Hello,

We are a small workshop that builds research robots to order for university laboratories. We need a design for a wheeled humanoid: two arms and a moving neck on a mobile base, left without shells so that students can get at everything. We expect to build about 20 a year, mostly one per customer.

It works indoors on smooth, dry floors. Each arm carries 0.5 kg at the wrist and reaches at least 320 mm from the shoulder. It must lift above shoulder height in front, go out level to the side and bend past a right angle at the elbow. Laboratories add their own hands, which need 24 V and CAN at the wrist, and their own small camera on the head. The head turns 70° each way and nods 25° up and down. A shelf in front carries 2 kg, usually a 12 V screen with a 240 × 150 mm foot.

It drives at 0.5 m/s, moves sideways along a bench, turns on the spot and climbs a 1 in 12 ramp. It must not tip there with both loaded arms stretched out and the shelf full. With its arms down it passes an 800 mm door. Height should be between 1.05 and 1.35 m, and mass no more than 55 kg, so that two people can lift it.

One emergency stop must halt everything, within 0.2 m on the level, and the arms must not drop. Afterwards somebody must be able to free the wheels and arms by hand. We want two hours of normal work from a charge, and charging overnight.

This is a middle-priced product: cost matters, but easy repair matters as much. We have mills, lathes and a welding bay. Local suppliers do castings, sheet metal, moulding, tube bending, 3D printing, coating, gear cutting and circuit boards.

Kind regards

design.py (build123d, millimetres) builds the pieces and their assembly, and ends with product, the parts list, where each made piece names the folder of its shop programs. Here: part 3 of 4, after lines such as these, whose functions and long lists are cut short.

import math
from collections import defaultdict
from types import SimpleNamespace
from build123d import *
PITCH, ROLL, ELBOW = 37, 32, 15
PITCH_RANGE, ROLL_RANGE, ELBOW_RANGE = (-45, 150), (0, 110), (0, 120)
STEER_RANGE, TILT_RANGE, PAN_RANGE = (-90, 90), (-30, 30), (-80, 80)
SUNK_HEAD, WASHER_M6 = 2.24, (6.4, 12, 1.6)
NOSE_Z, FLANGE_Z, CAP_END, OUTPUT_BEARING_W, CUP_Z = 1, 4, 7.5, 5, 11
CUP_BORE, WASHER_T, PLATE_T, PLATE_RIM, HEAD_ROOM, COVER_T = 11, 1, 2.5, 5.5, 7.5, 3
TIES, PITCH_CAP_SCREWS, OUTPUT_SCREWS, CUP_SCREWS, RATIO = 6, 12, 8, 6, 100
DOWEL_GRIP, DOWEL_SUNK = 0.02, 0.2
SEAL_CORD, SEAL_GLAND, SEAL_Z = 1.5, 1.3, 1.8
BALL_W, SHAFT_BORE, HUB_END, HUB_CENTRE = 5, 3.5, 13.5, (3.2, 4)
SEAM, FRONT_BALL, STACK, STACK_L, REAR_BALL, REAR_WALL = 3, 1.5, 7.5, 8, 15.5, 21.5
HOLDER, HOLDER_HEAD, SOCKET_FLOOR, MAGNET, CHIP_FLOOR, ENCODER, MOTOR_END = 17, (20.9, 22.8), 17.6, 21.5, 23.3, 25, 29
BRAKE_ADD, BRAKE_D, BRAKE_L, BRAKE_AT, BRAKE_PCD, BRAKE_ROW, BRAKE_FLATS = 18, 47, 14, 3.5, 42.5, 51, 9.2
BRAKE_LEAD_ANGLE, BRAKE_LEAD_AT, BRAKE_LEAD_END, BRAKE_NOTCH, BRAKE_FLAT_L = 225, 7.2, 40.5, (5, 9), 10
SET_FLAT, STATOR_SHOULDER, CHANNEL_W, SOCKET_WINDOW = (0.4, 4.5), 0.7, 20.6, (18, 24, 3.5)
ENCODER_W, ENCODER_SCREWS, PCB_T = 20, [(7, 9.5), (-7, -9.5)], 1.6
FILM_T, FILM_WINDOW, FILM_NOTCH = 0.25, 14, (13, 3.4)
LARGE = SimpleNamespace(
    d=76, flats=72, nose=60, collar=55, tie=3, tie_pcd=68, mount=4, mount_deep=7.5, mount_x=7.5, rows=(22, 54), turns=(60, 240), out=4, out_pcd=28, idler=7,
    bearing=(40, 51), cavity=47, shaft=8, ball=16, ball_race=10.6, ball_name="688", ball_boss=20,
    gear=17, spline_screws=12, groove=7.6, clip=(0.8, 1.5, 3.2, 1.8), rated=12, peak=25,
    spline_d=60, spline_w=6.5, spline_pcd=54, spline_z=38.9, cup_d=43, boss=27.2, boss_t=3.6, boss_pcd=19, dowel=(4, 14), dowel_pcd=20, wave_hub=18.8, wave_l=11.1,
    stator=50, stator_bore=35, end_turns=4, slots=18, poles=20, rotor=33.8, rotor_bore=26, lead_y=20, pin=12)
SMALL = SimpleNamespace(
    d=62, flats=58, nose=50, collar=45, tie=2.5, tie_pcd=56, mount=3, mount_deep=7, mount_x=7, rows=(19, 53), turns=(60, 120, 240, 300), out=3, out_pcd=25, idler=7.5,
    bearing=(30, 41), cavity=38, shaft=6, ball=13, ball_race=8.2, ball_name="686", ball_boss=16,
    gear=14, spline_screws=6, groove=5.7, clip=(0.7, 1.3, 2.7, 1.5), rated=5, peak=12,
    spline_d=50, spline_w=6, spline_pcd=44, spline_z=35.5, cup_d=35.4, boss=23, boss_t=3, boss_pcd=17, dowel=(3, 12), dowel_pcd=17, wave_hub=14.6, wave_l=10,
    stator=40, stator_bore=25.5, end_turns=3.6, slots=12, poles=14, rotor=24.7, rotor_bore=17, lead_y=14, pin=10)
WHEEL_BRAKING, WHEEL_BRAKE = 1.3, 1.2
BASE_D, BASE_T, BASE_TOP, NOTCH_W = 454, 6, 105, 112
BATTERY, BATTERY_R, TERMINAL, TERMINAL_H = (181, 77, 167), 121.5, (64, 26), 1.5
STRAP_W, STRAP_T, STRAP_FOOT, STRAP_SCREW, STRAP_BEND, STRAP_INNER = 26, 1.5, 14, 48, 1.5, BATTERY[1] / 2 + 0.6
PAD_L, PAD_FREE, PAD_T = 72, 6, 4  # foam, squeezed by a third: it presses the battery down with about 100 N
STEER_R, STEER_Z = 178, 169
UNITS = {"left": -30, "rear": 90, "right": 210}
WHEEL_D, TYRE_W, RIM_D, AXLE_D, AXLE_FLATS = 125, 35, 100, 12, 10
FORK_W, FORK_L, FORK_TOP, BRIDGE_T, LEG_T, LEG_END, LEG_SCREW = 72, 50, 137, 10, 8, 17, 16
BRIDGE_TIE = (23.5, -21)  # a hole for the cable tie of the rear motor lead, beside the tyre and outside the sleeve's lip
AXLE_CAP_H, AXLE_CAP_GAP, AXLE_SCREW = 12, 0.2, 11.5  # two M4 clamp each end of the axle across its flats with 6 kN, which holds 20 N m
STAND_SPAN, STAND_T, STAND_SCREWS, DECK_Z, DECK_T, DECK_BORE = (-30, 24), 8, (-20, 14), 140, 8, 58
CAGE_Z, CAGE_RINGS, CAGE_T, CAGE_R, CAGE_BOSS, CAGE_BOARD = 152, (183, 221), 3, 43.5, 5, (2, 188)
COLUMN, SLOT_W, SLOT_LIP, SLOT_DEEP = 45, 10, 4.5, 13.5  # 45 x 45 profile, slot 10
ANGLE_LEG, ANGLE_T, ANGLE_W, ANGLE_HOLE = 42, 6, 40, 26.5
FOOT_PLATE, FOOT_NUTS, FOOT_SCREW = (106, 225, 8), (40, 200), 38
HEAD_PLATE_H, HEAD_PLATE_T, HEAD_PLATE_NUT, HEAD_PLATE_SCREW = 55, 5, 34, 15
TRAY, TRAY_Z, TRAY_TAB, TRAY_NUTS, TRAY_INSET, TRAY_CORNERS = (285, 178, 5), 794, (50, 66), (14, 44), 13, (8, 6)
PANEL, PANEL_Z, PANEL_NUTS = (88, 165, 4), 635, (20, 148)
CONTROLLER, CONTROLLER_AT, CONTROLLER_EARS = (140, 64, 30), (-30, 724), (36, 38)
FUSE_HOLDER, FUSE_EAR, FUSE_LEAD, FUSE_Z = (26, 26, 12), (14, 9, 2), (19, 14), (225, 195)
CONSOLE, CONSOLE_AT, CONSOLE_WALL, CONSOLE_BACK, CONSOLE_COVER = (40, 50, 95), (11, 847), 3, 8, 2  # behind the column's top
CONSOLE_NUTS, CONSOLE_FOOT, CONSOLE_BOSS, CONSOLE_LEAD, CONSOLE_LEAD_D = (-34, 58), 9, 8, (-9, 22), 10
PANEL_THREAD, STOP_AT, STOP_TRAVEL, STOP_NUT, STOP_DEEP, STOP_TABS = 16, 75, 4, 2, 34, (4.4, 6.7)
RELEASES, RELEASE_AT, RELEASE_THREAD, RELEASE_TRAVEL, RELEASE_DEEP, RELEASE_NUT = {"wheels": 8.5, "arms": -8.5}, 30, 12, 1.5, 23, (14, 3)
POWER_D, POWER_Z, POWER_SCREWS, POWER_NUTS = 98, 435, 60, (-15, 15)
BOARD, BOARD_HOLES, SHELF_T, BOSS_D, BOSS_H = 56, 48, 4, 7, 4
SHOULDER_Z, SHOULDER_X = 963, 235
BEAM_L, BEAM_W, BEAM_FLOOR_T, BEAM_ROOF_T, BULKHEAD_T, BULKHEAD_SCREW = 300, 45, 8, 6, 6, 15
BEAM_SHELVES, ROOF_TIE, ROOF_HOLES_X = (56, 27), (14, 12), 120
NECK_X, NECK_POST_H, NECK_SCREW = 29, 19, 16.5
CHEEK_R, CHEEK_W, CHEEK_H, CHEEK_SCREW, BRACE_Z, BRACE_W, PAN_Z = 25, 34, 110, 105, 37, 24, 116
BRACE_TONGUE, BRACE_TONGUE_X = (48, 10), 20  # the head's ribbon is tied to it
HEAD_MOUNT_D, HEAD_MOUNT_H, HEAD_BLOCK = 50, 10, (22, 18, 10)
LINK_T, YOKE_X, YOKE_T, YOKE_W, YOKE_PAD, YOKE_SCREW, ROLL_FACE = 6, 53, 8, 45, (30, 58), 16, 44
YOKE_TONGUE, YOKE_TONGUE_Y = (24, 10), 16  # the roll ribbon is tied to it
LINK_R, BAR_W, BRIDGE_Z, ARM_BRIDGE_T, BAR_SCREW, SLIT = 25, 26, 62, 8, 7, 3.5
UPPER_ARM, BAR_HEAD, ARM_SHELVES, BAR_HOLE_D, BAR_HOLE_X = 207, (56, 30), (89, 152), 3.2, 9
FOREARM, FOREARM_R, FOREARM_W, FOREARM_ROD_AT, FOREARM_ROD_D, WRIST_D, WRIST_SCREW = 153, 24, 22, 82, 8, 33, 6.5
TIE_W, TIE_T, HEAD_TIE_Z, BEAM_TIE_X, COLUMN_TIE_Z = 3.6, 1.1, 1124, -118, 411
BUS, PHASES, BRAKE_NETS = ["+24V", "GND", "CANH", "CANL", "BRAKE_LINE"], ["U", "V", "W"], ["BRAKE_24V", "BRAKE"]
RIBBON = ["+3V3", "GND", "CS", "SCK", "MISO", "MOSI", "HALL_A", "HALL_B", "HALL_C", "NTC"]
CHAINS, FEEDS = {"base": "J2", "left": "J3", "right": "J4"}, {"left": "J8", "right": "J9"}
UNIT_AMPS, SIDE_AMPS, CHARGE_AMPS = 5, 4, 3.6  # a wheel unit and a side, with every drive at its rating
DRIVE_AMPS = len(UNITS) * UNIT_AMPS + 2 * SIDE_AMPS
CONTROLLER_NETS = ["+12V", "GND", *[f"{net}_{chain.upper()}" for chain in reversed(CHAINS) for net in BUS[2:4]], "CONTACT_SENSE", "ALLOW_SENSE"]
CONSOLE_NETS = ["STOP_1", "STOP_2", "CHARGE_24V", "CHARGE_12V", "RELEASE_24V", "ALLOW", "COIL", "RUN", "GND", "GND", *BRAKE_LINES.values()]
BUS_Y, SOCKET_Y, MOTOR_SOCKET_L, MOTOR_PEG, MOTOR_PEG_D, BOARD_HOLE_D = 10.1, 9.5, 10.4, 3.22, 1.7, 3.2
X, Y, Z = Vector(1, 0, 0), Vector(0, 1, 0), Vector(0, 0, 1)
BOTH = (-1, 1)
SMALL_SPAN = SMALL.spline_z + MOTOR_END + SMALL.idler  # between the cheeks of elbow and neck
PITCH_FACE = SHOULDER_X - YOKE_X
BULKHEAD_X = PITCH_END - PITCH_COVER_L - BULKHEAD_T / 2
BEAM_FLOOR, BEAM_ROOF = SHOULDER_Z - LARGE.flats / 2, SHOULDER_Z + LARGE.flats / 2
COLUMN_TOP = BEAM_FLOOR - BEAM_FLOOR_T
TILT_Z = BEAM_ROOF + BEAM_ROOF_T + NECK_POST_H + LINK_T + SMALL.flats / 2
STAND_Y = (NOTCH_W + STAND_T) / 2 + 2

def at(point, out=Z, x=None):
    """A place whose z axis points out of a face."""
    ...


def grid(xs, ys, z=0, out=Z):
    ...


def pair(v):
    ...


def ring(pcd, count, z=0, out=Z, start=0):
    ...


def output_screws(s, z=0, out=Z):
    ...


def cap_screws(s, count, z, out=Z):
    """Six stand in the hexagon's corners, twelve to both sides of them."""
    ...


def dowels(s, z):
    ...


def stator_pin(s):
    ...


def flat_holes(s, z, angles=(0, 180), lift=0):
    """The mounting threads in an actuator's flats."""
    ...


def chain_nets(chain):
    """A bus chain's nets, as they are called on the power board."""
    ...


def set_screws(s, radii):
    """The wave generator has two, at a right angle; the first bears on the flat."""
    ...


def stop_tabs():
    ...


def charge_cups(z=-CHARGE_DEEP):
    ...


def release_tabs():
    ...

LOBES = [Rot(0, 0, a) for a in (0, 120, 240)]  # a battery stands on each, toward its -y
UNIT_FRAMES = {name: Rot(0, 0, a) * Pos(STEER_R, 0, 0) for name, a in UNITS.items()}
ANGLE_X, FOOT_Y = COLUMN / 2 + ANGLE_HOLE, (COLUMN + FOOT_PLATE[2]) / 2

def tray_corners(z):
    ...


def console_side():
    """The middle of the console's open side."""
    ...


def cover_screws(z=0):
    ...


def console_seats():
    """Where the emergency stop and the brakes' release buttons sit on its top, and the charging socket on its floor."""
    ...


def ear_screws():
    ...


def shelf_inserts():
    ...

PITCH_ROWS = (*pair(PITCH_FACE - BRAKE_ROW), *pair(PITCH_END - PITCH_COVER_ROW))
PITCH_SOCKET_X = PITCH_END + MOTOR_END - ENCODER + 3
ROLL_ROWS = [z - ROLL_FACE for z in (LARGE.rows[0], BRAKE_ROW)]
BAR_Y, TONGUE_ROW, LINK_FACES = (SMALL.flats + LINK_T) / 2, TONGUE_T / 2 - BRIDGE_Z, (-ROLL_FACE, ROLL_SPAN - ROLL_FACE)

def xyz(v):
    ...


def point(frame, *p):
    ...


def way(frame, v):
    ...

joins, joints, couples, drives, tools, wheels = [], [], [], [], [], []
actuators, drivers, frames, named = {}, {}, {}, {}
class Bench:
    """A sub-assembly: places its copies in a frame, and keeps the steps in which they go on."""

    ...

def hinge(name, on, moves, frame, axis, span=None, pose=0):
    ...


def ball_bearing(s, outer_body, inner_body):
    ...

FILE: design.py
def actuator(name, s, frame, on, moves, cover, sense, span, pose, speed, braked=False, clock=0, capped=True, zero=0):
    """A whole joint drive. clock turns the motor housing, and so its sockets, by whole flats; zero is the hub's angle at the joint's zero."""
    more, rotor, d = BRAKE_ADD * braked, f"{name} rotor", s.d
    gear = Pos(0, 0, s.spline_z)
    motor = gear * Pos(0, 0, more) * Rot(0, 0, clock)
    main = Bench(f"{name} actuator", frame, on)
    housing, cap, screws = ("Pitch gear housing", "Pitch bearing cap", PITCH_CAP_SCREWS) if cover == "Pitch cover" else (f"Gear housing {d}", f"Bearing cap {d}", TIES)
    main.put(housing)

    out = main.aside("output", moves, Rot(0, 0, zero + sense * pose))
    hub = out.put(f"Output hub {d}")
    outer, inner = out.unit([(f"Output bearing outer ring {d}", on), (f"Output bearing inner ring {d}", moves)], Pos(0, 0, FLANGE_Z))
    pins = out.fit(f"Cup dowel {d}", dowels(s, CUP_Z + s.boss_t - DOWEL_SUNK - s.dowel[1]), 20)
    out.put(f"Output shim {d}", Pos(0, 0, FLANGE_Z + OUTPUT_BEARING_W))
    out.put(f"Clamp disc {d}")
    cup = out.put(f"Flexspline {d}")
    out.put(f"Washer ring {d}", Pos(0, 0, CUP_Z + s.boss_t))
    out.screws(3, 12, ring(s.boss_pcd, CUP_SCREWS, CUP_Z + s.boss_t + WASHER_T))
    main.mount(out, -Z)
    main.put(f"Output O-ring {d}", Pos(0, 0, SEAL_Z + SEAL_CORD / 2), -Z)
    main.put(cap, side=-Z)
    if capped:
        main.screws(s.tie, 10, cap_screws(s, screws, FLANGE_Z, -Z))
    main.put(f"Circular spline {d}", gear)

    spin = main.aside("spindle", rotor)
    shaft = spin.put("Braked rotor shaft" if braked else f"Rotor shaft {d}", gear)
    magnets = spin.put(f"Magnet rotor {d}", motor * Pos(0, 0, STACK))
    rear = spin.unit(ball_bearing(s, on, rotor), motor * Pos(0, 0, REAR_BALL))
    brake = spin.unit([("Brake body", on), ("Brake disc", rotor)], gear, -Z)[0] if braked else None
    front = spin.unit(ball_bearing(s, on, rotor), gear * Pos(0, 0, FRONT_BALL), -Z)
    plate = spin.put(f"Bearing plate {d}", gear, -Z, body=on)
    spin.put(f"Wave spacer {d}", gear, -Z)
    wave = spin.put(f"Wave generator {d}", gear, -Z)
    clip = spin.put(f"Circlip {s.shaft}", gear * Pos(0, 0, -s.wave_l) * Rot(0, 0, 90), -Z, 10)
    spin.screws(3, 4, [gear * p for p in set_screws(s, (s.shaft / 2 - SET_FLAT[0] + 4, s.shaft / 2 + 4))], "Set")
    main.mount(spin, Z)  # teeth, cup and wave bearing are packed with the gear's grease
    main.screws(3, 20, ring(s.spline_pcd, s.spline_screws, s.spline_z + PLATE_RIM), "Button")
    if braked:
        main.put("Brake housing", gear)
        main.screws(3, 8, ring(BRAKE_PCD, 3, s.spline_z + BRAKE_ADD + PLATE_T), "Countersunk")

    feeler = main.aside("encoder rod", moves)
    rod = feeler.put("Long encoder rod" if braked else f"Encoder rod {d}")
    holder = feeler.put("Magnet holder", motor)
    magnet = feeler.put("Encoder magnet", motor * Pos(0, 0, MAGNET))
    main.mount(feeler, Z)

    wound = main.aside("motor")
    case = wound.put(f"Motor housing {d}", motor)
    pin, = wound.fit(f"Stator pin {d}", [motor * stator_pin(s) * Pos(0, 0, -s.pin)], 20)
    stator = wound.put(f"Stator {d}", motor, -Z)
    wound.put(f"Encoder insulator {d}", motor * Pos(0, 0, ENCODER - FILM_T))
    encoder = wound.put(f"Encoder board {d}", motor * Pos(0, 0, ENCODER + PCB_T) * Rot(0, 180, 0))
    wound.screws(2, 5, [motor * at((-x, y, ENCODER + PCB_T)) for x, y in ENCODER_SCREWS])
    main.mount(wound, Z)
    lid = main.put(cover, motor * Pos(0, 0, MOTOR_END))
    main.screws(s.tie, 55 if braked else 35, ring(s.tie_pcd, TIES, s.spline_z + more + MOTOR_END + COVER_T))

    joins.extend([[inner, hub, "press"], [rear[1], shaft, "press"], [front[1], shaft, "press"], [magnets, shaft, "glue"], [stator, case, "glue"],
                  [front[0], plate, "glue"], [pin, case, "press"], [holder, rod, "press"], [magnet, holder, "glue"], [stator, encoder, "solder"], [clip, shaft, "snap"]])
    joins.extend([dowel, hub, "press"] for dowel in pins)
    hinge(name, on, moves, frame, Z * sense, span, pose)
    hinge(rotor, on, rotor, frame * gear, Z * sense)
    couples.append({"follows": rotor, "drive": name, "ratio": -RATIO, "between": [wave, cup], "unit": True})
    # Rated at 2.4 A (small: 2 A), peak at 5 A of the driver's 6, through a gear of 70 %. Unbraked joints are held by the gear's friction when the power is off.
    drives.append({"joint": name, "by": [stator, magnets], "rated": s.rated, "peak": s.peak, "speed": speed, "brake": braked})
    actuators[name] = SimpleNamespace(encoder=encoder, brake=brake, frame=frame, cover=lid, body=on)
    return main


def driver(name, bench, place):
    """A driver board on four bosses: supply and bus on its +x edge, motor and ribbon on its -x edge."""
    drivers[name] = SimpleNamespace(copy=bench.put("Driver board", place, way(place, Z), 30), frame=bench.frame * place)
    bench.fit("Board screw", [place * p for p in grid(pair(BOARD_HOLES / 2), pair(BOARD_HOLES / 2), PCB_T)], 12)


def shelf(name, piece, bench, place, inserts=()):
    made_up = bench.aside(f"{name} shelf", place=place)
    named[name, "shelf"] = made_up.put(piece)
    joins.extend([insert, named[name, "shelf"], "press"] for insert in made_up.fit("Insert M3", inserts, 10))
    driver(name, made_up, Pos(0, 0, SHELF_T + BOSS_H))
    return made_up


def idler(piece, bench, place, joint):
    """A second cheek with its bearing pressed in; retaining compound holds it on the actuator's stub."""
    made_up = bench.aside(piece.lower(), place=place)
    made_up.cheek = made_up.put(piece)
    outer, inner = made_up.unit(ball_bearing(LARGE, bench.body, actuators[joint].body), Pos(0, 0, LINK_T - BALL_W))
    joins.extend([[outer, made_up.cheek, "press"], [inner, actuators[joint].cover, "glue"]])
    return made_up


def wheel_unit(name):
    fork_body, wheel_body = f"{name} fork", f"{name} wheel"
    unit = Bench(f"{name} wheel unit", UNIT_FRAMES[name], "base")
    unit.mount(actuator(f"{name} steer", LARGE, unit.frame * Pos(0, 0, STEER_Z), "base", fork_body, "End cover", 1, STEER_RANGE, 0, 120, clock=120, capped=False,
                        zero=FORK_HEADINGS[name] - UNITS[name]), Z)
    lower = unit.aside("sleeve")
    sleeve = lower.put("Steering sleeve", Pos(0, 0, DECK_Z + DECK_T))
    outer, inner = lower.unit([("Stem bearing outer ring", "base"), ("Stem bearing inner ring", fork_body)], Pos(0, 0, DECK_Z))
    unit.mount(lower, -Z)
    unit.put("Wheel deck", at((0, 0, DECK_Z + DECK_T), -Z), -Z)
    unit.screws(3, 40, ring(LARGE.tie_pcd, TIES, DECK_Z + 3.2, -Z))
    named[name, "cage"] = unit.put("Board cage", travel=100)
    unit.screws(4, 10, flat_holes(LARGE, STEER_Z + LARGE.rows[0], lift=(LARGE.d - LARGE.flats) / 2 + 0.3 + CAGE_T)[::2], "Button")
    for joint, k in ((f"{name} steer", 1), (wheel_body, -1)):
        driver(joint, unit, at((CAGE_BOARD[0], k * (LARGE.d / 2 + 0.3 + CAGE_T + CAGE_BOSS), CAGE_BOARD[1]), Y * k))

    heading = Rot(0, 0, FORK_HEADINGS[name] - UNITS[name])
    unit.body = fork_body
    stem = unit.put("Steering stem", heading * Pos(0, 0, FORK_TOP), -Z)
    joins.extend([[outer, sleeve, "press"], [inner, stem, "glue"]])
    unit.frame *= heading
    frames[fork_body] = unit.frame
    fork = unit.aside("fork")
    named[name, "fork bridge"] = fork.put("Fork bridge", Pos(0, 0, FORK_TOP - BRIDGE_T))
    legs = (-FORK_W / 2, FORK_W / 2 - LEG_T)
    for x in legs:
        named[name, "leg"] = fork.put("Fork leg", at((x, 0, WHEEL_D / 2), X), -Z)
    fork.screws(3, 16, grid(pair((FORK_W - LEG_T) / 2), (-LEG_SCREW, 0, LEG_SCREW), FORK_TOP), "Countersunk")
    unit.mount(fork, -Z)
    unit.screws(4, 45, output_screws(LARGE, FORK_TOP - BRIDGE_T + 4.2, -Z)[::2])
    axle, clamp = at((0, 0, WHEEL_D / 2), X, Z), (WHEEL_D - AXLE_FLATS) / 2
    stator, shell, tyre = unit.unit([("Hub motor stator", fork_body), ("Hub motor shell", wheel_body), ("Tyre", wheel_body)], axle, -Z, 130)
    for x in legs:
        unit.put("Axle cap", at((x, 0, clamp), X), -Z)
    unit.screws(4, 20, grid(pair((FORK_W - LEG_T) / 2), pair(AXLE_SCREW), clamp - AXLE_CAP_H, -Z))
    hinge(wheel_body, fork_body, wheel_body, Pos(*point(unit.frame, 0, 0, WHEEL_D / 2)), X)
    drives.append({"joint": wheel_body, "by": [stator, shell], "rated": 3, "peak": 6, "speed": 460, "brake": True, "braking": WHEEL_BRAKING})
    wheels.append([wheel_body, tyre])
    named[name, "axle"] = stator
    return unit


def neck():
    roof = Bench("neck", Pos(0, 0, BEAM_ROOF), "base")
    tilt, plate = TILT_Z - BEAM_ROOF, BEAM_ROOF_T + NECK_POST_H
    roof.mount(actuator("head tilt", SMALL, roof.frame * at((SMALL_SPAN / 2, 0, tilt), -X, -Y), "base", "neck", f"Idler cover {SMALL.d}", -1, TILT_RANGE, 0, 60, clock=-60), Z)
    roof.put("Neck plate", at((0, 0, plate), Z, -X), -Z)
    roof.screws(3, 12, grid([SMALL_SPAN / 2 - z for z in SMALL.rows], pair(SMALL.mount_x), plate, -Z))
    for x in pair(NECK_X):
        named["post"] = roof.put("Neck post", at((x - LINK_T / 2, 0, plate - NECK_POST_H / 2), X), -Z)
    named["roof"] = roof.put("Beam roof", side=-Z)
    roof.screws(3, 30, grid(pair(NECK_X), pair(NECK_SCREW), 0, -Z), "Countersunk")

    roof.frame, roof.body = roof.frame * Pos(0, 0, tilt), "neck"
    outer = SMALL_SPAN / 2 + LINK_T
    named["cheek"] = roof.put("Neck drive cheek", at((outer, 0, 0), -X, -Y), X)
    roof.screws(3, 12, [at((outer, 0, 0), X) * p for p in output_screws(SMALL)], "Button")
    named["brace"] = roof.put("Neck brace", at((0, 0, BRACE_Z - LINK_T / 2), Z, Y))
    pan = actuator("head pan", LARGE, roof.frame * at((0, 0, PAN_Z), -Z, Y), "neck", "head", "End cover", -1, PAN_RANGE, 0, 60, clock=-60)
    mount = Rot(0, 0, 180 / OUTPUT_SCREWS) * at((0, 0, 0), -Z)
    pan.put("Head mount", mount, -Z, body="head")
    pan.screws(4, 12, [mount * p for p in ring(LARGE.out_pcd, 4, HEAD_MOUNT_H - 5)], body="head")
    roof.mount(pan, Z)
    roof.mount(idler("Neck idler cheek", roof, at((-outer, 0, 0), X), "head tilt"), -X, 30)
    for k in BOTH:
        roof.screws(3, 12, grid([k * outer], pair(BAR_SCREW), BRACE_Z, X * k), "Countersunk")
        roof.screws(4, 12, [p for z in LARGE.rows for p in grid([k * outer], pair(LARGE.mount_x), PAN_Z - z, X * k)], "Countersunk")
    roof.put("Head block", at((outer, HEAD_BLOCK[2] / 2, CHEEK_H), -Y), X)
    roof.screws(3, 10, [at((outer + LINK_T, 0, CHEEK_SCREW), X)], "Button")
    roof.screws(3, 5, [at((-outer, 0, CHEEK_SCREW), -X)], "Button")
    return roof


def beam():
    bench = Bench("beam", Pos(0, 0, BEAM_FLOOR), "base")
    axis, top = LARGE.flats / 2, LARGE.flats + BEAM_ROOF_T
    named["floor"] = bench.put("Beam floor", Pos(0, 0, -BEAM_FLOOR_T))
    for side, k in SIDES.items():
        bench.put("Bulkhead", at((k * BULKHEAD_X - BULKHEAD_T / 2, 0, axis), X))
        bench.mount(actuator(f"{side} pitch", LARGE, bench.frame * at((k * PITCH_FACE, 0, axis), X * -k, Y * -k), "base", f"{side} yoke", "Pitch cover", k, PITCH_RANGE, PITCH, 45, True), Z)
    bench.screws(4, 10, grid(PITCH_ROWS, pair(LARGE.mount_x), 4 - BEAM_FLOOR_T, -Z))
    bench.screws(3, 16, grid(pair(BULKHEAD_X), pair(BULKHEAD_SCREW), -BEAM_FLOOR_T, -Z), "Countersunk")
    bench.mount(neck(), Z)
    bench.screws(4, 12, grid(PITCH_ROWS, pair(LARGE.mount_x), top))
    bench.screws(3, 16, grid(pair(BULKHEAD_X), pair(BULKHEAD_SCREW), top), "Countersunk")
    for k in BOTH:
        bench.put("Column angle", at((k * COLUMN / 2, 0, -BEAM_FLOOR_T), Y * k, X * k), -Z)
    bench.screws(8, 14, grid(pair(ANGLE_X), [0], -BEAM_FLOOR_T - ANGLE_T, -Z))
    for side, k in SIDES.items():
        for joint, x in zip((f"{side} pitch", "head pan" if k > 0 else "head tilt"), BEAM_SHELVES):
            seat = at((k * x, 0, axis), X * -k)
            bench.mount(shelf(joint, "Beam shelf", bench, seat), Y)
            bench.screws(3, 10, [seat * p for p in ear_screws()], "Button")
    return bench


def upper_arm(side, k, frame):
    """Two bars round the elbow actuator and both drivers, with the forearm on."""
    body, forearm, half = f"{side} upper arm", f"{side} forearm", SMALL_SPAN / 2
    arm = Bench(body, frame, body)
    holes = lambda face: [at((k * (z - half), face * (BAR_Y + LINK_T / 2), u - UPPER_ARM), Y * face) for z in SMALL.rows for u in pair(SMALL.mount_x)]
    named[side, "rear bar"] = arm.put("Arm bar", at((0, SMALL.flats / 2, 0), Y, -X))
    arm.mount(actuator(f"{side} elbow", SMALL, frame * at((-k * half, 0, -UPPER_ARM), X * k, Z * -k), body, forearm, f"Idler cover {SMALL.d}", -k, ELBOW_RANGE, ELBOW, 60, clock=-60 * k), -Y)
    arm.screws(3, 12, holes(1), "Countersunk")
    named[side, "front bar"] = arm.put("Arm bar", at((0, -SMALL.flats / 2, 0), -Y), -Y)
    arm.screws(3, 12, holes(-1), "Countersunk")
    arm.put("Arm bridge", Pos(0, 0, -BRIDGE_Z))
    arm.screws(3, 16, grid(pair(BAR_SCREW), pair(BAR_Y), ARM_BRIDGE_T - BRIDGE_Z))
    for joint, z, up in zip(("roll", "elbow"), ARM_SHELVES, (-1, 1)):
        arm.mount(shelf(f"{side} {joint}", "Arm shelf", arm, at((0, 0, -z - up * SHELF_T / 2), Z * up, X * k), shelf_inserts()), X * k)
        arm.screws(3, 12, [p for face in BOTH for p in grid(pair(BAR_HOLE_X), [face * (BAR_Y + LINK_T / 2)], -z, Y * face)], "Countersunk")

    arm.frame, arm.body = frame * Pos(0, 0, -UPPER_ARM) * Rot(-ELBOW, 0, 0), forearm
    frames[forearm], outer = arm.frame, half + LINK_T
    arm.put("Forearm drive plate", at((-k * outer, 0, 0), X * k, Y * k), X * -k)
    arm.screws(3, 12, [at((-k * outer, 0, 0), X * -k) * p for p in output_screws(SMALL)], "Button")
    arm.put("Forearm rod", at((0, 0, -FOREARM_ROD_AT), X), X * k)
    wrist = arm.put("Wrist plate", at((0, 0, -FOREARM), Z, Y), X * k)
    plate = idler("Forearm idler plate", arm, at((k * outer, 0, 0), X * -k, Y * -k), f"{side} elbow")
    named[side, "forearm plate"] = plate.cheek
    arm.mount(plate, X * k)
    for face in BOTH:
        arm.screws(4, 12, [at((face * outer, 0, -FOREARM_ROD_AT), X * face)], "Button")
        arm.screws(3, 12, grid([face * outer], pair(WRIST_SCREW), LINK_T / 2 - FOREARM, X * face))
    tools.append({"on": wrist, "at": point(arm.frame, 0, 0, -FOREARM), "payload_kg": 0.5})
    return arm


def shoulder(side, k, robot):
    yoke, arm_body, half = f"{side} yoke", f"{side} upper arm", LARGE.flats / 2
    frame = frames[yoke] = Pos(k * SHOULDER_X, 0, SHOULDER_Z) * Rot(-PITCH, 0, 0)
    arm = Bench(f"{side} arm", frame, yoke)
    arm.mount(actuator(f"{side} roll", LARGE, frame * at((0, -ROLL_FACE, 0), Y, X * k), yoke, arm_body, f"Idler cover {LARGE.d}", -k, ROLL_RANGE, ROLL, 45, True,
                       clock=-90 - 30 * k), Z)
    for up in BOTH:
        named[side, "yoke", up] = arm.put("Yoke arm", at((0, 0, up * (half + LINK_T / 2) - k * LINK_T / 2), Z * k, X * k), Z * up)
        arm.screws(4, 12, grid(pair(LARGE.mount_x), ROLL_ROWS, up * (half + LINK_T), Z * up))
    arm.frame, arm.body = frame * Rot(0, -k * ROLL, 0), arm_body
    frames[arm_body], rear = arm.frame, LINK_FACES[1] + LINK_T
    link = at((0, -ROLL_FACE, 0), -Y)
    arm.put("Shoulder drive link", link, -Y)
    arm.screws(4, 12, [link * p for p in output_screws(LARGE, LINK_T)])
    arm.mount(upper_arm(side, k, arm.frame), Y, 130)
    arm.mount(idler("Shoulder idler link", arm, at((0, rear, 0), -Y), f"{side} roll"), Y)
    arm.screws(4, 12, [p for out, face in zip(BOTH, LINK_FACES) for p in grid(pair(BAR_SCREW), [face + out * LINK_T], TONGUE_ROW, Y * out)])

    back = frame * at((-k * YOKE_X, 0, 0), X * k)
    named[side, "yoke back"] = robot.put("Yoke back", back, X * k, body=yoke)
    robot.screws(4, 16, [back * p for p in output_screws(LARGE, YOKE_T)], body=yoke)
    robot.mount(arm, X * k)
    robot.screws(4, 16, [frame * p for up in BOTH for p in grid([k * (YOKE_T / 2 - YOKE_X)], pair(YOKE_SCREW), up * (half + LINK_T), Z * up)], body=yoke)


def console():
    bench, seats, opening = Bench("console", at((0, COLUMN / 2, CONSOLE_AT[1]), Y, -X), "base"), console_seats(), X * -CONSOLE[0]
    named["console"], frames["console"] = bench.put("Console"), bench.frame
    frames.update({name: bench.frame * seat for name, seat in seats.items()})

    def button(name, seat, fixed, moving, travel):
        body, head = bench.unit([(fixed, "base"), (moving, f"{name} button")], seats[seat], Y)
        joints.append({"name": name, "type": "slide", "on": "base", "moves": f"{name} button", "at": point(frames[seat], 0, 0, 0), "axis": xyz(-Z),
                       "range": [0, travel], "holds_by": [head, body]})
        return body

    named["charge"] = bench.slip("Charge socket", seats["charge"], Y * 14, opening)
    bench.put("Charge socket nut", seats["charge"] * Pos(0, 0, CONSOLE_WALL), -Y)
    button("emergency stop", "stop", "Emergency stop body", "Emergency stop head", STOP_TRAVEL)
    bench.slip("Emergency stop nut", seats["stop"] * Pos(0, 0, STOP_NUT - CONSOLE_WALL), Y * -10, opening)
    named["stop"] = bench.slip("Emergency stop contacts", seats["stop"], Y * -5, opening)
    for name in RELEASES:
        named[name] = button(f"{name} release", name, "Release switch", "Release button", RELEASE_TRAVEL)
        named["console nut"] = bench.slip("Release switch nut", seats[name] * Pos(0, 0, -CONSOLE_WALL - RELEASE_NUT[1]), Y * -RELEASE_DEEP, opening)
    bench.put("Console cover", console_side(), -X)
    bench.fit("Board screw", [console_side() * p for p in cover_screws(CONSOLE_COVER)], 12)
    return bench

def on_column(side, heights, lift):
    return [at(side * (COLUMN / 2 + lift) + Z * z, side, Z) for z in heights]


SIDES = {"left": 1, "right": -1}
FORK_HEADINGS = {"left": 180, "rear": 0, "right": 0}  # the hub motor's cable leaves on the fork's +x side
foot_nuts, tray_nuts = [BASE_TOP + z for z in FOOT_NUTS], [TRAY_Z + z for z in TRAY_NUTS]
panel_nuts, power_nuts, console_nuts = [PANEL_Z + z for z in PANEL_NUTS], [POWER_Z + z for z in POWER_NUTS], [CONSOLE_AT[1] + z for z in CONSOLE_NUTS]
angle_nuts, head_nut = (BASE_TOP + ANGLE_HOLE, COLUMN_TOP - ANGLE_HOLE), [BEAM_FLOOR - HEAD_PLATE_NUT]

robot = Bench("robot", Location(), "base")
robot.put("Base plate", Pos(0, 0, BASE_TOP - BASE_T))
mast = robot.aside("column")
named["column"] = mast.put("Column", Pos(0, 0, BASE_TOP))
for m, side, heights in ((8, Y, foot_nuts), (6, Y, power_nuts + panel_nuts + console_nuts), (6, -Y, [FUSE_Z[1], *tray_nuts]), (8, -Y, head_nut), (8, X, angle_nuts), (8, -X, angle_nuts)):
    mast.step([mast.copy(f"Slot nut M{m}", p) for p in on_column(side, heights, -SLOT_LIP)], Z, COLUMN_TOP - heights[0] + 20)
for k in BOTH:
    mast.put("Column angle", at((k * COLUMN / 2, 0, BASE_TOP), Y * -k, X * k), X * k)
    mast.screws(8, 18, on_column(X * k, angle_nuts[:1], ANGLE_T), "Button")
named["foot"] = mast.put("Foot plate", at((0, COLUMN / 2, BASE_TOP), Y, -X), Y)
mast.screws(8, 20, on_column(Y, foot_nuts, FOOT_PLATE[2]), "Button")
for name, side, z, lift, length in (("Drive", Y, FUSE_Z[0], FOOT_PLATE[2], 10), ("Controller", -Y, FUSE_Z[1], 0, 12)):
    seat = frames[name, "fuse"] = at(side * (COLUMN / 2 + lift) + Z * z, side, Z.cross(side))
    named[name, "fuse"] = mast.put(f"{name} battery fuse", seat, side)
    mast.screws(6, length, [seat * Pos(0, 0, FUSE_EAR[2])], "Button")
power = at((0, COLUMN / 2, POWER_Z), Y, -X)
named["power shelf"] = mast.put("Power shelf", power, Y)
mast.fit("Washer M6", on_column(Y, power_nuts, SHELF_T), 20)
mast.screws(6, 16, on_column(Y, power_nuts, SHELF_T + WASHER_M6[2]), "Button")
power *= Pos(0, 0, SHELF_T + 2 * BOSS_H)
named["power"] = mast.put("Power board", power, Y)
mast.fit("Board screw", [power * p for p in grid(pair(POWER_SCREWS / 2), pair(POWER_SCREWS / 2), PCB_T)], 12)
mast.put("Controller panel", at((0, COLUMN / 2, PANEL_Z), Y, -X), Y)
mast.screws(6, 16, on_column(Y, panel_nuts, PANEL[2]), "Button")
named["controller"] = mast.put("Controller", at((CONTROLLER_AT[0], COLUMN / 2 + PANEL[2], CONTROLLER_AT[1]), Y), Y)
mast.screws(3, 6, [at((x, COLUMN / 2 + PANEL[2] + 2, CONTROLLER_AT[1] + z), Y) for x in pair(CONTROLLER_EARS[0]) for z in pair(CONTROLLER_EARS[1])])
mast.mount(console(), Y)
mast.fit("Washer M6", on_column(Y, console_nuts, CONSOLE_BACK), CONSOLE[2])
mast.screws(6, 20, on_column(Y, console_nuts, CONSOLE_BACK + WASHER_M6[2]), "Button", travel=CONSOLE[2] + 20)
robot.mount(mast, Z)
robot.screws(8, 20, grid(pair(ANGLE_X), [0], BASE_TOP + ANGLE_T), "Button")
robot.fit("Nut M8", grid(pair(ANGLE_X), [0], BASE_TOP - BASE_T, -Z), 15)
robot.screws(4, 12, grid(pair(FOOT_SCREW), [FOOT_Y], BASE_TOP - BASE_T, -Z))

for k, lobe in enumerate(LOBES):  # the front battery has its terminals inward, the rear ones outward
    seat = frames["battery", k] = lobe * Pos(0, -BATTERY_R, BASE_TOP) * Rot(0, 0, 180 * (k > 0))
    named["battery", k] = robot.put("Battery", seat, way(lobe, -Y), 200)
    padded = robot.aside(f"strap {k + 1}", place=seat)
    named["strap", k] = padded.put("Battery strap")
    joins.append([padded.put("Battery pad", Pos(0, 0, BATTERY[2] + PAD_T - PAD_FREE), X), named["strap", k], "glue"])
    robot.mount(padded, Z, BATTERY[2] + 10)
    robot.screws(4, 6, [seat * p for p in grid([0], pair(STRAP_SCREW), STRAP_T)], "Button", travel=BATTERY[2] + 30)
    named["posts", k] = robot.screws(5, 8, [seat * p for p in grid(pair(TERMINAL[0]), [TERMINAL[1]], BATTERY[2] + TERMINAL_H + 1)])

for name, frame in UNIT_FRAMES.items():
    for k in BOTH:
        named[name, "stand", k] = robot.put("Wheel stand", frame * at((0, k * STAND_Y + STAND_T / 2, BASE_TOP), -Y))
    robot.screws(4, 12, [frame * p for p in grid(STAND_SCREWS, pair(STAND_Y), BASE_TOP - BASE_T, -Z)])
    robot.mount(wheel_unit(name), way(frame, X), 160)
    robot.screws(4, 16, [frame * p for p in grid(STAND_SCREWS, pair(STAND_Y), DECK_Z + DECK_T)])

robot.mount(beam(), Z)
robot.screws(8, 18, on_column(X, angle_nuts[1:], ANGLE_T) + on_column(-X, angle_nuts[1:], ANGLE_T), "Button")
robot.put("Head plate", at((0, -COLUMN / 2, BEAM_FLOOR), -Y), -Y)
robot.screws(4, 12, grid(pair(HEAD_PLATE_SCREW), [-COLUMN / 2 - HEAD_PLATE_T], BEAM_FLOOR - BEAM_FLOOR_T / 2, -Y))
robot.screws(8, 16, on_column(-Y, head_nut, HEAD_PLATE_T))
tray = Pos(0, -COLUMN / 2, TRAY_Z)
named["tray"] = robot.put("Tray", tray, -Y)
robot.screws(6, 16, on_column(-Y, tray_nuts, TRAY[2]), "Button")
robot.screws(4, 25, [tray * p for p in tray_corners(0)], "Button")
robot.fit("Nut M4", [tray * p * Rot(180, 0, 0) for p in tray_corners(-TRAY[2])], 30)
for side, k in SIDES.items():
    shoulder(side, k, robot)
for name, place, round_ in (("Head", Pos(0, 0, HEAD_TIE_Z), "cheek"), ("Beam", at((BEAM_TIE_X, 0, SHOULDER_Z), X), "roof"), ("Column", Pos(0, 0, COLUMN_TIE_Z), "power shelf")):
    band = robot.copy(f"{name} cable tie", place, "neck" if name == "Head" else "base")
    robot.steps.append({"put": [band], "in_place": "tied"})
    joins.append([band, named[round_], "tie"])


# ---------------------------------------------------------------- wiring
# The two rear batteries in series give 24 V. It passes a 30 A fuse in their link, the relay, a soft start, and a 7.5 A fuse for each wheel unit and each side.
# Three CAN chains run from driver to driver: six drivers in the base, four on each side. Each driver makes its own 3.3 V.
# The front battery, fused with 10 A at its plus, feeds the controller and the relay's coil while the power switch is on.
# The emergency stop opens both the relay and the soft start. Its first contact also drops the two brake lines, a fifth wire of the chains, from 10 V to 0:
# that cuts each brake's coil on its driver, whatever the firmware does and the motors give back, and the spring brakes of the shoulders and wheels close.
# After its release the drivers wake with their bridges off and their brakes closed, until the controller enables them.
# Two buttons on the console, for wheels (0.9 A) and arms (1.2 A), put the drive batteries on a brake line through a 3 A fuse. While one is held its brakes open, with the drives dead.
# A charger with a 24 V and a 12 V output plugs into the console. Its plug links pin 5 to ground

harnesses = []
RAINBOW = ["brown", "red", "orange", "yellow", "green", "blue", "violet", "grey", "white", "black"]
WORLD = Location()


def via(frame, *points):
    return [point(frame, *p) for p in points]


def tie(copy, frame, spot, along):
    return {"tie": copy, "at": point(frame, *spot), "along": way(frame, along), "colour": "white"}


def tape(copy, frame, spot, along):
    return {"by": "tape", "on": copy, "at": point(frame, *spot), "along": way(frame, along)}


def socket(board, ref):
    return {"board": board, "ref": ref, "keyed": "labels on plug and socket"}


def end(copy, by, frame, spot, out, **words):
    return {"on": copy, "by": by, "at": point(frame, *spot), "out": way(frame, out), **words}


def bus_socket(joint, toward):
    """The one of a driver's two like bus sockets that lies toward that side."""
    board = drivers[joint]
    return socket(board.copy, "J2" if Vector(way(board.frame, Y)).dot(Vector(toward)) > 0 else "J1")


def harness(name, ends, runs, wires=(), cables=(), **holds):
    harnesses.append({"name": name.capitalize(), "ends": ends, "holds": holds, "runs": runs, "wires": list(wires), "cables": list(cables)})


def phase_wires(amps):
    return [[net, f"driver.{pin}", f"motor.{pin}", f"AWG22 silicone {colour}", amps] for pin, (net, colour) in enumerate(zip(PHASES, ("red", "brown", "black")), 1)]


def brake_wires(to, first):
    return [[net, f"driver.{len(PHASES) + 1 + k}", f"{to}.{first + k}", "AWG26 silicone black", 0.3] for k, net in enumerate(BRAKE_NETS)]


def ribbon(joint, route, folded=False, slit=(), tail=(), **holds):
    """slit, tail: the stretches at the encoder and at the driver over which the ribbon is parted into single wires."""
    first, last = ["encoder", *slit], [*tail, "driver"]
    harness(f"{joint} ribbon", {"encoder": socket(actuators[joint].encoder, "J1"), "driver": socket(drivers[joint].copy, "J3")},
            [first] * bool(slit) + [{"via": [first[-1], *route, last[0]], "cover": "bonded", "dressed": folded}] + [last] * bool(tail),
            [[net, f"driver.{pin}", f"encoder.{pin}", f"AWG28 silicone {colour}", 0.05] for pin, (net, colour) in enumerate(zip(RIBBON, RAINBOW), 1)], **holds)


def motor_lead(joint, route, brake_route=None, **holds):
    unit = actuators[joint]
    ends, runs, wires = {"motor": socket(unit.encoder, "J2"), "driver": socket(drivers[joint].copy, "J4")}, [["motor", *route, "driver"]], phase_wires(2.4)
    if unit.brake:
        ends["brake"] = end(unit.brake, "lead", unit.frame * Rot(0, 0, BRAKE_LEAD_ANGLE), (BRAKE_LEAD_END, 0, LARGE.spline_z + BRAKE_LEAD_AT), X)
        runs.append(["brake", *brake_route])
        wires += brake_wires("brake", 1)
    harness(f"{joint} motor lead", ends, runs, wires, **holds)


def supply_pair(nets, to, amps):
    return [[net, f"a.{pin}", f"{to}.{pin}", f"0.75 mm2 silicone {colour}", amps] for pin, (net, colour) in enumerate(zip(nets, ("orange", "brown")), 1)]


def can_pair(nets, to, pins=(3, 4)):
    cores = [[net, str(a), str(b), colour, 0.05] for net, a, b, colour in zip(nets[2:4], (3, 4), pins, ("yellow", "green"))]
    return [{"kind": "2x0.14 grey twisted pair robot cable", "d": 3, "from": "a", "to": to, "cores": cores}]


def brake_line(nets):
    return [[nets[4], "a.5", "b.5", "AWG24 silicone grey", 0.9]]


def bus_link(name, a, b, route, amps, nets=BUS, braked=True, **holds):
    """braked: a brake lies further down the chain."""
    harness(f"bus to {name}", {"a": a, "b": b}, [["a", *route, "b"]], supply_pair(nets, "b", amps) + brake_line(nets) * braked, can_pair(nets, "b"), **holds)


def chain_start(chain, joint, route, amps, **holds):
    nets = [a if a == b else f"{a}>{b}" for a, b in zip(chain_nets(chain), BUS)]
    bus_link(joint, socket(named["power"], CHAINS[chain]), bus_socket(joint, -Z), route, amps, nets, **holds)


def wire_wheel_unit(name):
    unit, fork, steer, wheel = UNIT_FRAMES[name], frames[f"{name} fork"], f"{name} steer", f"{name} wheel"
    first = len(harnesses)
    ribbon(steer, [130, *via(unit, (-51, -25, 225), (-58, -14, 208), (-62, 0, 192), (-55, 20, 183), (-44, 39, 180))])
    motor_lead(steer, [130, *via(unit, (40, 30, 231), (20, 46, 232), (-22, 46, 229), (-39, 47, 210))])
    bus_link(steer, bus_socket(wheel, Z), bus_socket(steer, Z), [135, *via(unit, (56, -40, 192), (56, 0, 182), (56, 40, 192))], 3, braked=name != "left")
    holds = {"leg": tie(named[name, "leg"], fork, (FORK_W / 2 + 2.5, 0, 95), Z), "cage": tie(named[name, "cage"], unit, (-CAGE_R - 2.5, 0, CAGE_RINGS[0] + 8), Z)}
    loop = [147, *via(unit, (-56, 0, 140))]
    if name == "rear":  # its leg stands sideways to the cage's post
        holds["bridge"] = tie(named[name, "fork bridge"], fork, (BRIDGE_TIE[0], -FORK_L / 2 - 2.5, FORK_TOP - 4), -X)
        loop = [60, *via(fork, (39, -10, 121), (38, -27, 131)), "bridge", 135, *via(unit, (-45, 16, 135), (-70, 5, 150))]
    halls = [(pin, net) for pin, net in enumerate(RIBBON, 1) if pin < 3 or net.startswith("HALL")]
    harness(f"{wheel} motor lead",
            {"motor": end(named[name, "axle"], "lead", fork, (FORK_W / 2, 0, WHEEL_D / 2), X), "driver": socket(drivers[wheel].copy, "J4"), "halls": socket(drivers[wheel].copy, "J3")},
            [["motor", 43, *via(fork, (47, 0, 74)), "leg", *loop, "cage", 85, *via(unit, (-48, -18, 208), (-42, -40, 190)), "driver"],
             ["cage", 80, *via(unit, (-48, -18, 214), (-40, -44, 203)), "halls"]],
            phase_wires(3.1) + [[net, f"halls.{pin}", f"motor.{k}", f"AWG28 silicone {RAINBOW[pin - 1]}", 0.02] for k, (pin, net) in enumerate(halls, 4)]
            + brake_wires("motor", 4 + len(halls)), **holds)
    for laid in harnesses[first:]:  # wired on the bench
        laid["after"] = named[name, "axle"]


def unit_feed(name, ends, runs=(), lines=(), cables=(), **holds):
    """A front wheel unit's own supply, down the column and between two batteries to the plug b."""
    k, unit = SIDES[name], UNIT_FRAMES[name]
    route = ["feed", 148 - 12 * k, *([[36, 74, 400], [40, 40, 372]] if k > 0 else [[12, 76, 405], [-30, 66, 372], [-34, 24, 358]]), "column",
             76, "low", 185, [k * 50, -4, 238], *via(unit, (-66, k * 14, 234), (-42, k * 34, 228)), "cage", 102, *via(unit, (36, k * 46, 222), (56, k * 60, 194)), "b"]
    wires = [[f"{chain_nets(f'{name}_unit')[0]}>{BUS[0]}", "feed.2", "b.1", "0.75 mm2 silicone orange", UNIT_AMPS], ["GND", "feed.1", "b.2", "0.75 mm2 silicone brown", UNIT_AMPS]]
    harness(f"{name} wheel unit feed", ends | {"feed": socket(named["power"], FEEDS[name])}, [*runs, route], [*wires, *lines], cables, **holds,
            **{hold: tape(named["column"], WORLD, (k * (COLUMN / 2 + 2.4), 11, z), -Z) for hold, z in (("column", 335), ("low", 260))},
            cage=tape(named[name, "cage"], unit, (-10, k * 40.5, CAGE_RINGS[-1] + CAGE_T + 2.4), X))


def wire_base():
    rear, power = UNIT_FRAMES["rear"], named["power"]
    chain_start("base", "rear wheel", [110, [14, 72, 380], "foot", 165, [18, 70, 265], "cover", 135, *via(rear, (35, -52, 238), (62, -62, 198))], UNIT_AMPS,
                foot=tape(named["foot"], WORLD, (18, 33.6, 315), -Z), cover=tape(actuators["rear steer"].cover, rear, (-8, -18, 243), (2, -1, 0)))
    for first, second, battery in (("rear", "right", 2), ("right", "left", 0)):
        a, b = UNIT_FRAMES[first], UNIT_FRAMES[second]
        ends = {"a": bus_socket(f"{first} steer", -Z), "b": bus_socket(f"{second} wheel", -Z)}
        route = ["a", 70, *via(a, (52, 56, 165)), "first", 166, *via(a, (18, 76, 112)), "strap", 166, *via(b, (18, -76, 112)), "second", 78, *via(b, (56, -56, 165)), "b"]
        holds = {"first": tie(named[first, "stand", 1], a, (STAND_SPAN[1] + 2.5, STAND_Y, 128), -Z), "second": tie(named[second, "stand", -1], b, (STAND_SPAN[1] + 2.5, -STAND_Y, 128), Z),
                 "strap": tape(named["strap", battery], LOBES[battery], (0, -BATTERY_R - STRAP_INNER - STRAP_T - 2.4, BASE_TOP + 10), X)}
        if second == "right":  # its supply comes in by the same plug
            unit_feed(second, ends, [route], brake_line(BUS), can_pair(BUS, "b"), **holds)
        else:
            harness(f"bus to {second} wheel", ends, [route], brake_line(BUS), can_pair(BUS, "b"), **holds)
            unit_feed(second, {"b": bus_socket(f"{second} steer", -Z)})

    caps = {}

    def post(battery, side, out):
        frame = frames["battery", battery]
        caps[named["posts", battery][side > 0]] = frame * at((side * TERMINAL[0], TERMINAL[1], BATTERY[2] + TERMINAL_H), Z, out)
        return end(named["battery", battery], "ring M5", frame, (side * TERMINAL[0], TERMINAL[1], BATTERY[2] + TERMINAL_H), out, row=way(frame, Z))

    def fuse(name, side):
        return end(named[name, "fuse"], "lead", frames[name, "fuse"], (side * FUSE_LEAD[0], FUSE_LEAD[1], FUSE_HOLDER[2] / 2), X * side)

    for battery, (side, k) in enumerate(SIDES.items(), 1):
        harness(f"{side} battery link", {"a": post(battery, -k, -Y), "b": fuse("Drive", -k)}, [["a", 155, [k * 40, 96, 281], [k * 28, 66, 272], [k * 40, 48, 250], "b"]],
                [[f"LINK_{side.upper()}", "a.1", "b.1", "2.5 mm2 silicone orange", DRIVE_AMPS]])
    harness("controller fuse lead", {"a": post(0, -1, (1, 1, 0)), "b": fuse("Controller", -1)}, [["a", 115, [-40, -68, 268], [-40, -42, 228], "b"]],
            [["CELL12", "a.1", "b.1", "1.5 mm2 silicone orange", 1.5]])
    harness("drive battery leads", {"board": socket(power, "J1"), "plus": post(2, -1, -Y), "minus": post(1, 1, -Y)},
            [["board", 102, [-14, 72, 378], "foot", 162, [-45, 42, 290], [-100, 10, 284], "plus"], ["foot", 215, [0, 50, 285], [60, 45, 288], [110, 5, 284], "minus"]],
            [["BAT24", "board.2", "plus.1", "2.5 mm2 silicone orange", DRIVE_AMPS], ["GND", "board.1", "minus.1", "2.5 mm2 silicone brown", DRIVE_AMPS]],
            foot=tape(named["foot"], WORLD, (-18, 34.6, 322), -Z))
    harness("controller battery leads", {"board": socket(power, "BT1"), "plus": fuse("Controller", 1), "minus": post(0, 1, -X)},
            [["board", 180, [42, 74, 428], [66, 45, 392], [45, 5, 372], "column", 150, [30, -14, 280], [40, -26, 225], "plus"], ["column", 135, [32, -40, 290], [28, -85, 278], "minus"]],
            [["BAT12", "board.1", "plus.1", "1.5 mm2 silicone orange", 1.5], ["GND", "board.2", "minus.1", "1.5 mm2 silicone brown", 1.5]],
            column=tape(named["column"], WORLD, (COLUMN / 2 + 3.2, -12, 335), -Z))
    switch = at((-100, 0, 420), (-4, 0, 3), Y)
    harness("power switch leads", {"a": socket(power, "J5"), "switch": end(robot.put("Power switch", switch, -X), "spade 4.8", switch, (0, 0, -7), -Z, row=way(switch, X), pitch=7)},
            [["a", 100, [-46, 68, 410], [-36, 42, 378], "column", 80, [-48, -8, 384], "switch"]],
            [[net, f"a.{pin}", f"switch.{pin}", "1.5 mm2 orange", 0.1] for pin, net in enumerate(("SWITCH", "ON"), 1)],  # stiff enough to carry the switch
            column=tape(named["column"], WORLD, (-COLUMN / 2 - 3.1, 14, 375), -Y))
    joins.extend([cap, screw, "press"] for cap, screw in zip(robot.fit("Terminal cap", list(caps.values()), 20), caps))


def wire_controller():
    (x, z), (width, height, depth), box, column = CONTROLLER_AT, CONTROLLER, named["controller"], named["column"]
    frame = Pos(x, COLUMN / 2 + PANEL[2] + depth / 2, z)
    pairs = [[net, str(pin), str(pin), RAINBOW[pin - 1], 0.05] for pin, net in enumerate(CONTROLLER_NETS[2:], 3)]
    harness("controller lead", {"a": socket(named["power"], "J7"), "b": end(box, "pluggable 3.81 10", frame, (30, 0, -height / 2), -Z, row=xyz(X))},
            [["a", 160, [30, 80, 460], [12, 46, 520], "column", 125, "b"]], supply_pair(CONTROLLER_NETS, "b", 1.5),
            [{"kind": "8x0.14 grey twisted pair cable", "d": 5, "from": "a", "to": "b", "cores": pairs}], column=tape(column, WORLD, (10, COLUMN / 2 + 3.5, 560), Z))
    harness("service lead", {"a": end(box, "USB-B", frame, (35, 0, height / 2), Z), "b": {"by": "open", "at": [215, 175, 40], "out": [-0.5, -0.5, 0.7]}},  # to the programmer's desk
            [["a", 208, [14, 40, 806], [25, 36, 830], [24, 30, 890], [28, 38, 922], [35, 31, 941], "beam", 700, [58, 36, 800], [80, 50, 660], [96, 68, 480], [140, 83, 280], "strap", 240, [150, 92, 150], [190, 135, 108], "b"]],
            cables=[{"kind": "black USB cable", "d": 3.5, "from": "a", "to": "b", "amps": 0.5}],
            beam=tape(named["floor"], WORLD, (44, 24.6, 922), -Z), strap=tape(named["strap", 1], frames["battery", 1], (0, STRAP_INNER + STRAP_T + 1.9, 130), -Z))
    plug = at((54, -18, 608), -Z)  # for the chest screen; its lead hangs coiled under the tray
    coil = [(46 + 20 * math.sin(a), 2 - 1.2 * a, 660 + 34 * math.cos(a)) for a in [k * math.pi / 3 for k in range(1, 15)]]
    harness("screen lead", {"a": end(box, "barrel", frame, (width / 2, 0, 12), X, exit=xyz(-Y)), "b": end(robot.put("Screen plug", plug, X), "mould", plug, (0, 0, 0), -Z)},
            [["a", 82, [48, 10, 732], "column", 490, *via(WORLD, *coil), "b"]],
            cables=[{"kind": "black DC lead", "d": 3.5, "from": "a", "to": "b", "amps": 0.5}], column=tape(column, WORLD, (COLUMN / 2 + 1.9, 7, 705), -Z))


def wire_console():
    """Soldered on the bench, and laid down the column once the console is on."""
    def lugs(name, spots):
        return end(named[name], "solder", frames[name], (0, 0, spots[0].position.Z), -Z, pins={str(pin): point(frames[name] * spot, 0, 0, 0) for pin, spot in enumerate(spots, 1)})

    later, box = {"after": "@console"}, frames["console"]
    leads = [("stop.1", "red", 0.1), ("stop.3", "white", 0.1), ("charge.1", "orange", CHARGE_AMPS), ("charge.3", "yellow", CHARGE_AMPS), ("wheels.1", "violet", 2.1), ("charge.5", "green", 0.1),
             ("stop.2", "red", 0.1), ("stop.4", "white", 0.1), ("charge.2", "brown", CHARGE_AMPS), ("charge.4", "brown", CHARGE_AMPS), ("wheels.2", "grey", 0.9), ("arms.2", "blue", 1.2)]
    wires = [[net, f"a.{pin}", to, f"AWG{20 if amps == CHARGE_AMPS else 24} silicone {colour}", amps] for pin, (net, (to, colour, amps)) in enumerate(zip(CONSOLE_NETS, leads), 1)]
    harness("console lead",
            {"a": socket(named["power"], "J10") | later, "stop": lugs("stop", stop_tabs()), "charge": lugs("charge", charge_cups()), **{name: lugs(name, release_tabs()) for name in RELEASES}},
            [["a", 165, [-44, 70, 460], [-42, 34, 500], [-30, -4, 520], "low", 131, "middle", 116, "high", 100, [-34, 4, 836], [-46, 30, 840], "inlet", 70, *via(box, (24, -16, 48), (16, -19, 70)), "stop"],
             ["inlet", 44, *via(box, (14, -6, 38), (15, 0, 45)), "charge"], ["inlet", 26, *via(box, (20, -12, 27)), "wheels"], ["inlet", 38, *via(box, (8, -12, 26)), "arms"]],
            wires + [["RELEASE_24V", "wheels.1", "arms.1", "AWG24 silicone violet", 1.2]],
            inlet={"at": point(box, CONSOLE_AT[0] + CONSOLE[0] / 2 - CONSOLE_WALL, *CONSOLE_LEAD), "along": xyz(X)},
            **{name: tape(named["column"], WORLD, (-COLUMN / 2 - 3.5, -12, z), Z) | later for name, z in (("low", 560), ("middle", 690), ("high", 805))})
    harnesses[-1]["after"] = named["console nut"]


def wire_neck():
    ribbon("head tilt", [168, [-22.8, -35, 1079.3], [-6, -35, 1079.3], [-10.4, -45, 1062], [-30, -45, 972.5], [-15.6, -45, 972.5]], folded=True)
    motor_lead("head tilt", [160, [-18, 36, 1028], [-10, 15, 1012], [-7, -25, 1011], [-4, -40, 985], [-8, -44, 960]])
    lane, across = ROOF_TIE[0], {"row": xyz(X)}
    ribbon("head pan", [58, [27, 52, 1110], [24, 58, 1098], "brace", 150, [19, 33, 1084], [18, 48, 1062], [16, 56, 1034], [lane, 40, 1009],
                        "roof", 88, [lane, -30, 1005], [lane, -48, 993]], tail=["parting", 30, [15, -46, 957]], parting={"at": [lane, -50, 970], "along": xyz(-Z)} | across,
           brace=tie(named["brace"], WORLD, (BRACE_TONGUE_X, BRACE_TONGUE[0] - 4, 1092.2), -Y) | across, roof=tie(named["roof"], WORLD, (*ROOF_TIE, 1005.8), -Y) | across)
    motor_lead("head pan", [90, [-18, -45, 1110], [12, -42, 1104], [36, -27, 1104], "cheek", 100, [46, -36, 1055], "post", 68, [22, -44, 980]],
               cheek=tie(named["cheek"], WORLD, (39, -18.9, 1090), -Z), post=tie(named["post"], WORLD, (NECK_X, -24.6, 1013), -Z))


def wire_side(side, k):
    head, pitch, roll, elbow = "head pan" if k > 0 else "head tilt", f"{side} pitch", f"{side} roll", f"{side} elbow"
    yoke, arm, forearm = (frames[f"{side} {link}"] for link in ("yoke", "upper arm", "forearm"))
    front, rear, shift = way(arm, -Y), way(arm, Y), k * SOCKET_Y  # like boards on both sides: ribbon and motor sockets change places

    def on(frame, *points):
        return via(frame, *[(k * x, y, z) for x, y, z in points])

    def held(by, copy, frame, x, y, z, along):
        return by(named[copy], frame, (k * x, y, z), along)

    ribbon(pitch, [205 + 8 * k, *on(WORLD, (101, -2, 1026), (85, -19, 1027), (86, -34, 1004 - 2 * k), (94, -47, 972 - 7 * k), (78, -60, 955 - 9 * k), (53, -55, SHOULDER_Z - shift))])
    motor_lead(pitch, [55, *on(WORLD, (108, -6, 910), (116, -22, 916)), "floor", 96 + 6 * k, *on(WORLD, (76, -36, 932), (54, -46, SHOULDER_Z - 6 + shift))],
               [75 + 25 * k, *on(WORLD, (135, 38 * k, 930), (126, 14 * k - 14, 918 - 6 * k)), "floor"], floor=held(tie, "floor", WORLD, PITCH_SOCKET_X, -24.6, 923, X * -k))
    lane, across = YOKE_TONGUE_Y, {"row": way(arm, Y * k)}
    ribbon(roll, [185, *on(yoke, (52, lane, 36)), *on(arm, (70, (lane - shift) / 2, -24), (50, -shift, -76)), "shelf", 78, *on(arm, (-28, -shift, -84), (-40, -shift, -91))],
           slit=[80, *on(yoke, (40, 35, 29), (29, 33, 42), (13, 31, 46), (4, 23, 46)), "yoke"],
           yoke=held(tie, (side, "yoke", 1), yoke, YOKE_TONGUE[0] - 4, lane, 43.8, X * k) | across, shelf=held(tie, (roll, "shelf"), arm, 16, -shift, -86.2, X * -k) | across)
    motor_lead(roll, [27, "yoke", 170, *on(arm, (-62, 30, -66), (-50, 56, -60), (-24, 44, -50)), "bar", 102 - 12 * k, *on(arm, (-30, 35, -88), (-56, 24, -96), (-54, shift, -100))],
               [77 + 5 * k, *on(yoke, (-38, 15, 20 + 8 * k), (-41, 25, -12)), "yoke"],
               yoke=held(tie, (side, "yoke back"), yoke, -46, 24.6, -33, -Z), bar=held(tie, (side, "rear bar"), arm, -15.2, 33, -76, -Z))
    ribbon(elbow, [262 - shift, *on(arm, (22.8, 19.2, -240.4), (0, 19.2, -240.4), (0, 39, -229), (0, 39, -126), (-41, 39, -126), (-41, shift, -126), (-41, shift, -142.6))], folded=True)
    motor_lead(elbow, [100 - 5 * k, *on(arm, (10, -18, -167), (-25, -10, -163), (-42, -shift, -153))])

    up_column = {name: held(tape, "column", WORLD, COLUMN / 2 + 3.2, 14, z, Z) for name, z in (("low", 560), ("middle", 690), ("high", 840))}
    chain_start(side, head, [122, *on(WORLD, (16, 70, 490), (27, 38, 525)), "low", 131, "middle", 151, "high", 140, *on(WORLD, (33, 19, 870), (31, 36, 897), (18, 56, 935))], SIDE_AMPS, **up_column)
    bus_link(pitch, bus_socket(head, Z), bus_socket(pitch, Z), [75, *on(WORLD, (28, 66, 976))], SIDE_AMPS)
    bus_link(roll, bus_socket(pitch, -Z), bus_socket(roll, front),
             [112, *on(WORLD, (55, 58, 960), (74, 42, 995)), "roof", 180, *on(WORLD, (135, 80, 975)), "yoke", 190, *on(yoke, (10, -20, 56), (50, -30, 28)), *on(arm, (40, -34, -35)),
              "bar", 92, *on(arm, (30, -40, -92), (56, -30, -102), (53, -12, -101))], 3,
             roof=held(tie, "roof", WORLD, PITCH_SOCKET_X, 25.4, 1002, X * k), yoke=held(tie, (side, "yoke", 1), yoke, -32, -6, 45, X * k),
             bar=held(tie, (side, "front bar"), arm, 16, -35, -74, -Z))
    bus_link(elbow, bus_socket(roll, rear), bus_socket(elbow, rear), [90, *on(arm, (70, 10, -120))], 3, braked=False)

    # Supply and bus end past the wrist, ready for a hand
    coupler = forearm * at((8, 20, -FOREARM - 12) if k > 0 else (-22, 24, 6 - FOREARM), -Z)
    plug = Pos(*point(forearm, 0, 20, -FOREARM - 20)) * Pos((4, 0, -72) if k > 0 else (-34, 0, -40)) * Rot(90, 0, 0)
    plug_copy, coupler_copy = (robot.put(piece, place, way(forearm, -Z), body=f"{side} forearm") for piece, place in (("Wrist plug", plug), ("Bus coupler", coupler)))
    harness(f"bus to {side} wrist",
            {"a": bus_socket(elbow, front), "plug": end(plug_copy, "screw", plug, (0, 7.5, 5.5), Y, row=way(plug, X), pitch=5.08, drawn=plug_copy),
             "coupler": end(coupler_copy, "RJ45", coupler, (0, 0, 0), -Z, drawn=coupler_copy)},
            [["a", 110, *on(arm, (58, 0, -148), (54, 28, -146), (28, 37, -146)), "bar", 160, *on(arm, (30, 41, -196), (56, 22, -210)), "plate", 37, "wrist", 65 + 11 * k, "coupler"],
             ["wrist", 138 + 10 * k, *on(forearm, (12, 24, -150)), "plug"]],
            supply_pair(BUS, "plug", 1), can_pair(BUS, "coupler", (1, 2)), bar=held(tie, (side, "rear bar"), arm, 16, 35, -168, -Z),
            plate=held(tie, (side, "forearm plate"), forearm, 39, 14, -62, -Z), wrist=held(tie, (side, "forearm plate"), forearm, 36, 14, -98, -Z))


for name in UNITS:
    wire_wheel_unit(name)
wire_base()
wire_controller()
wire_console()
wire_neck()
for side, k in SIDES.items():
    wire_side(side, k)
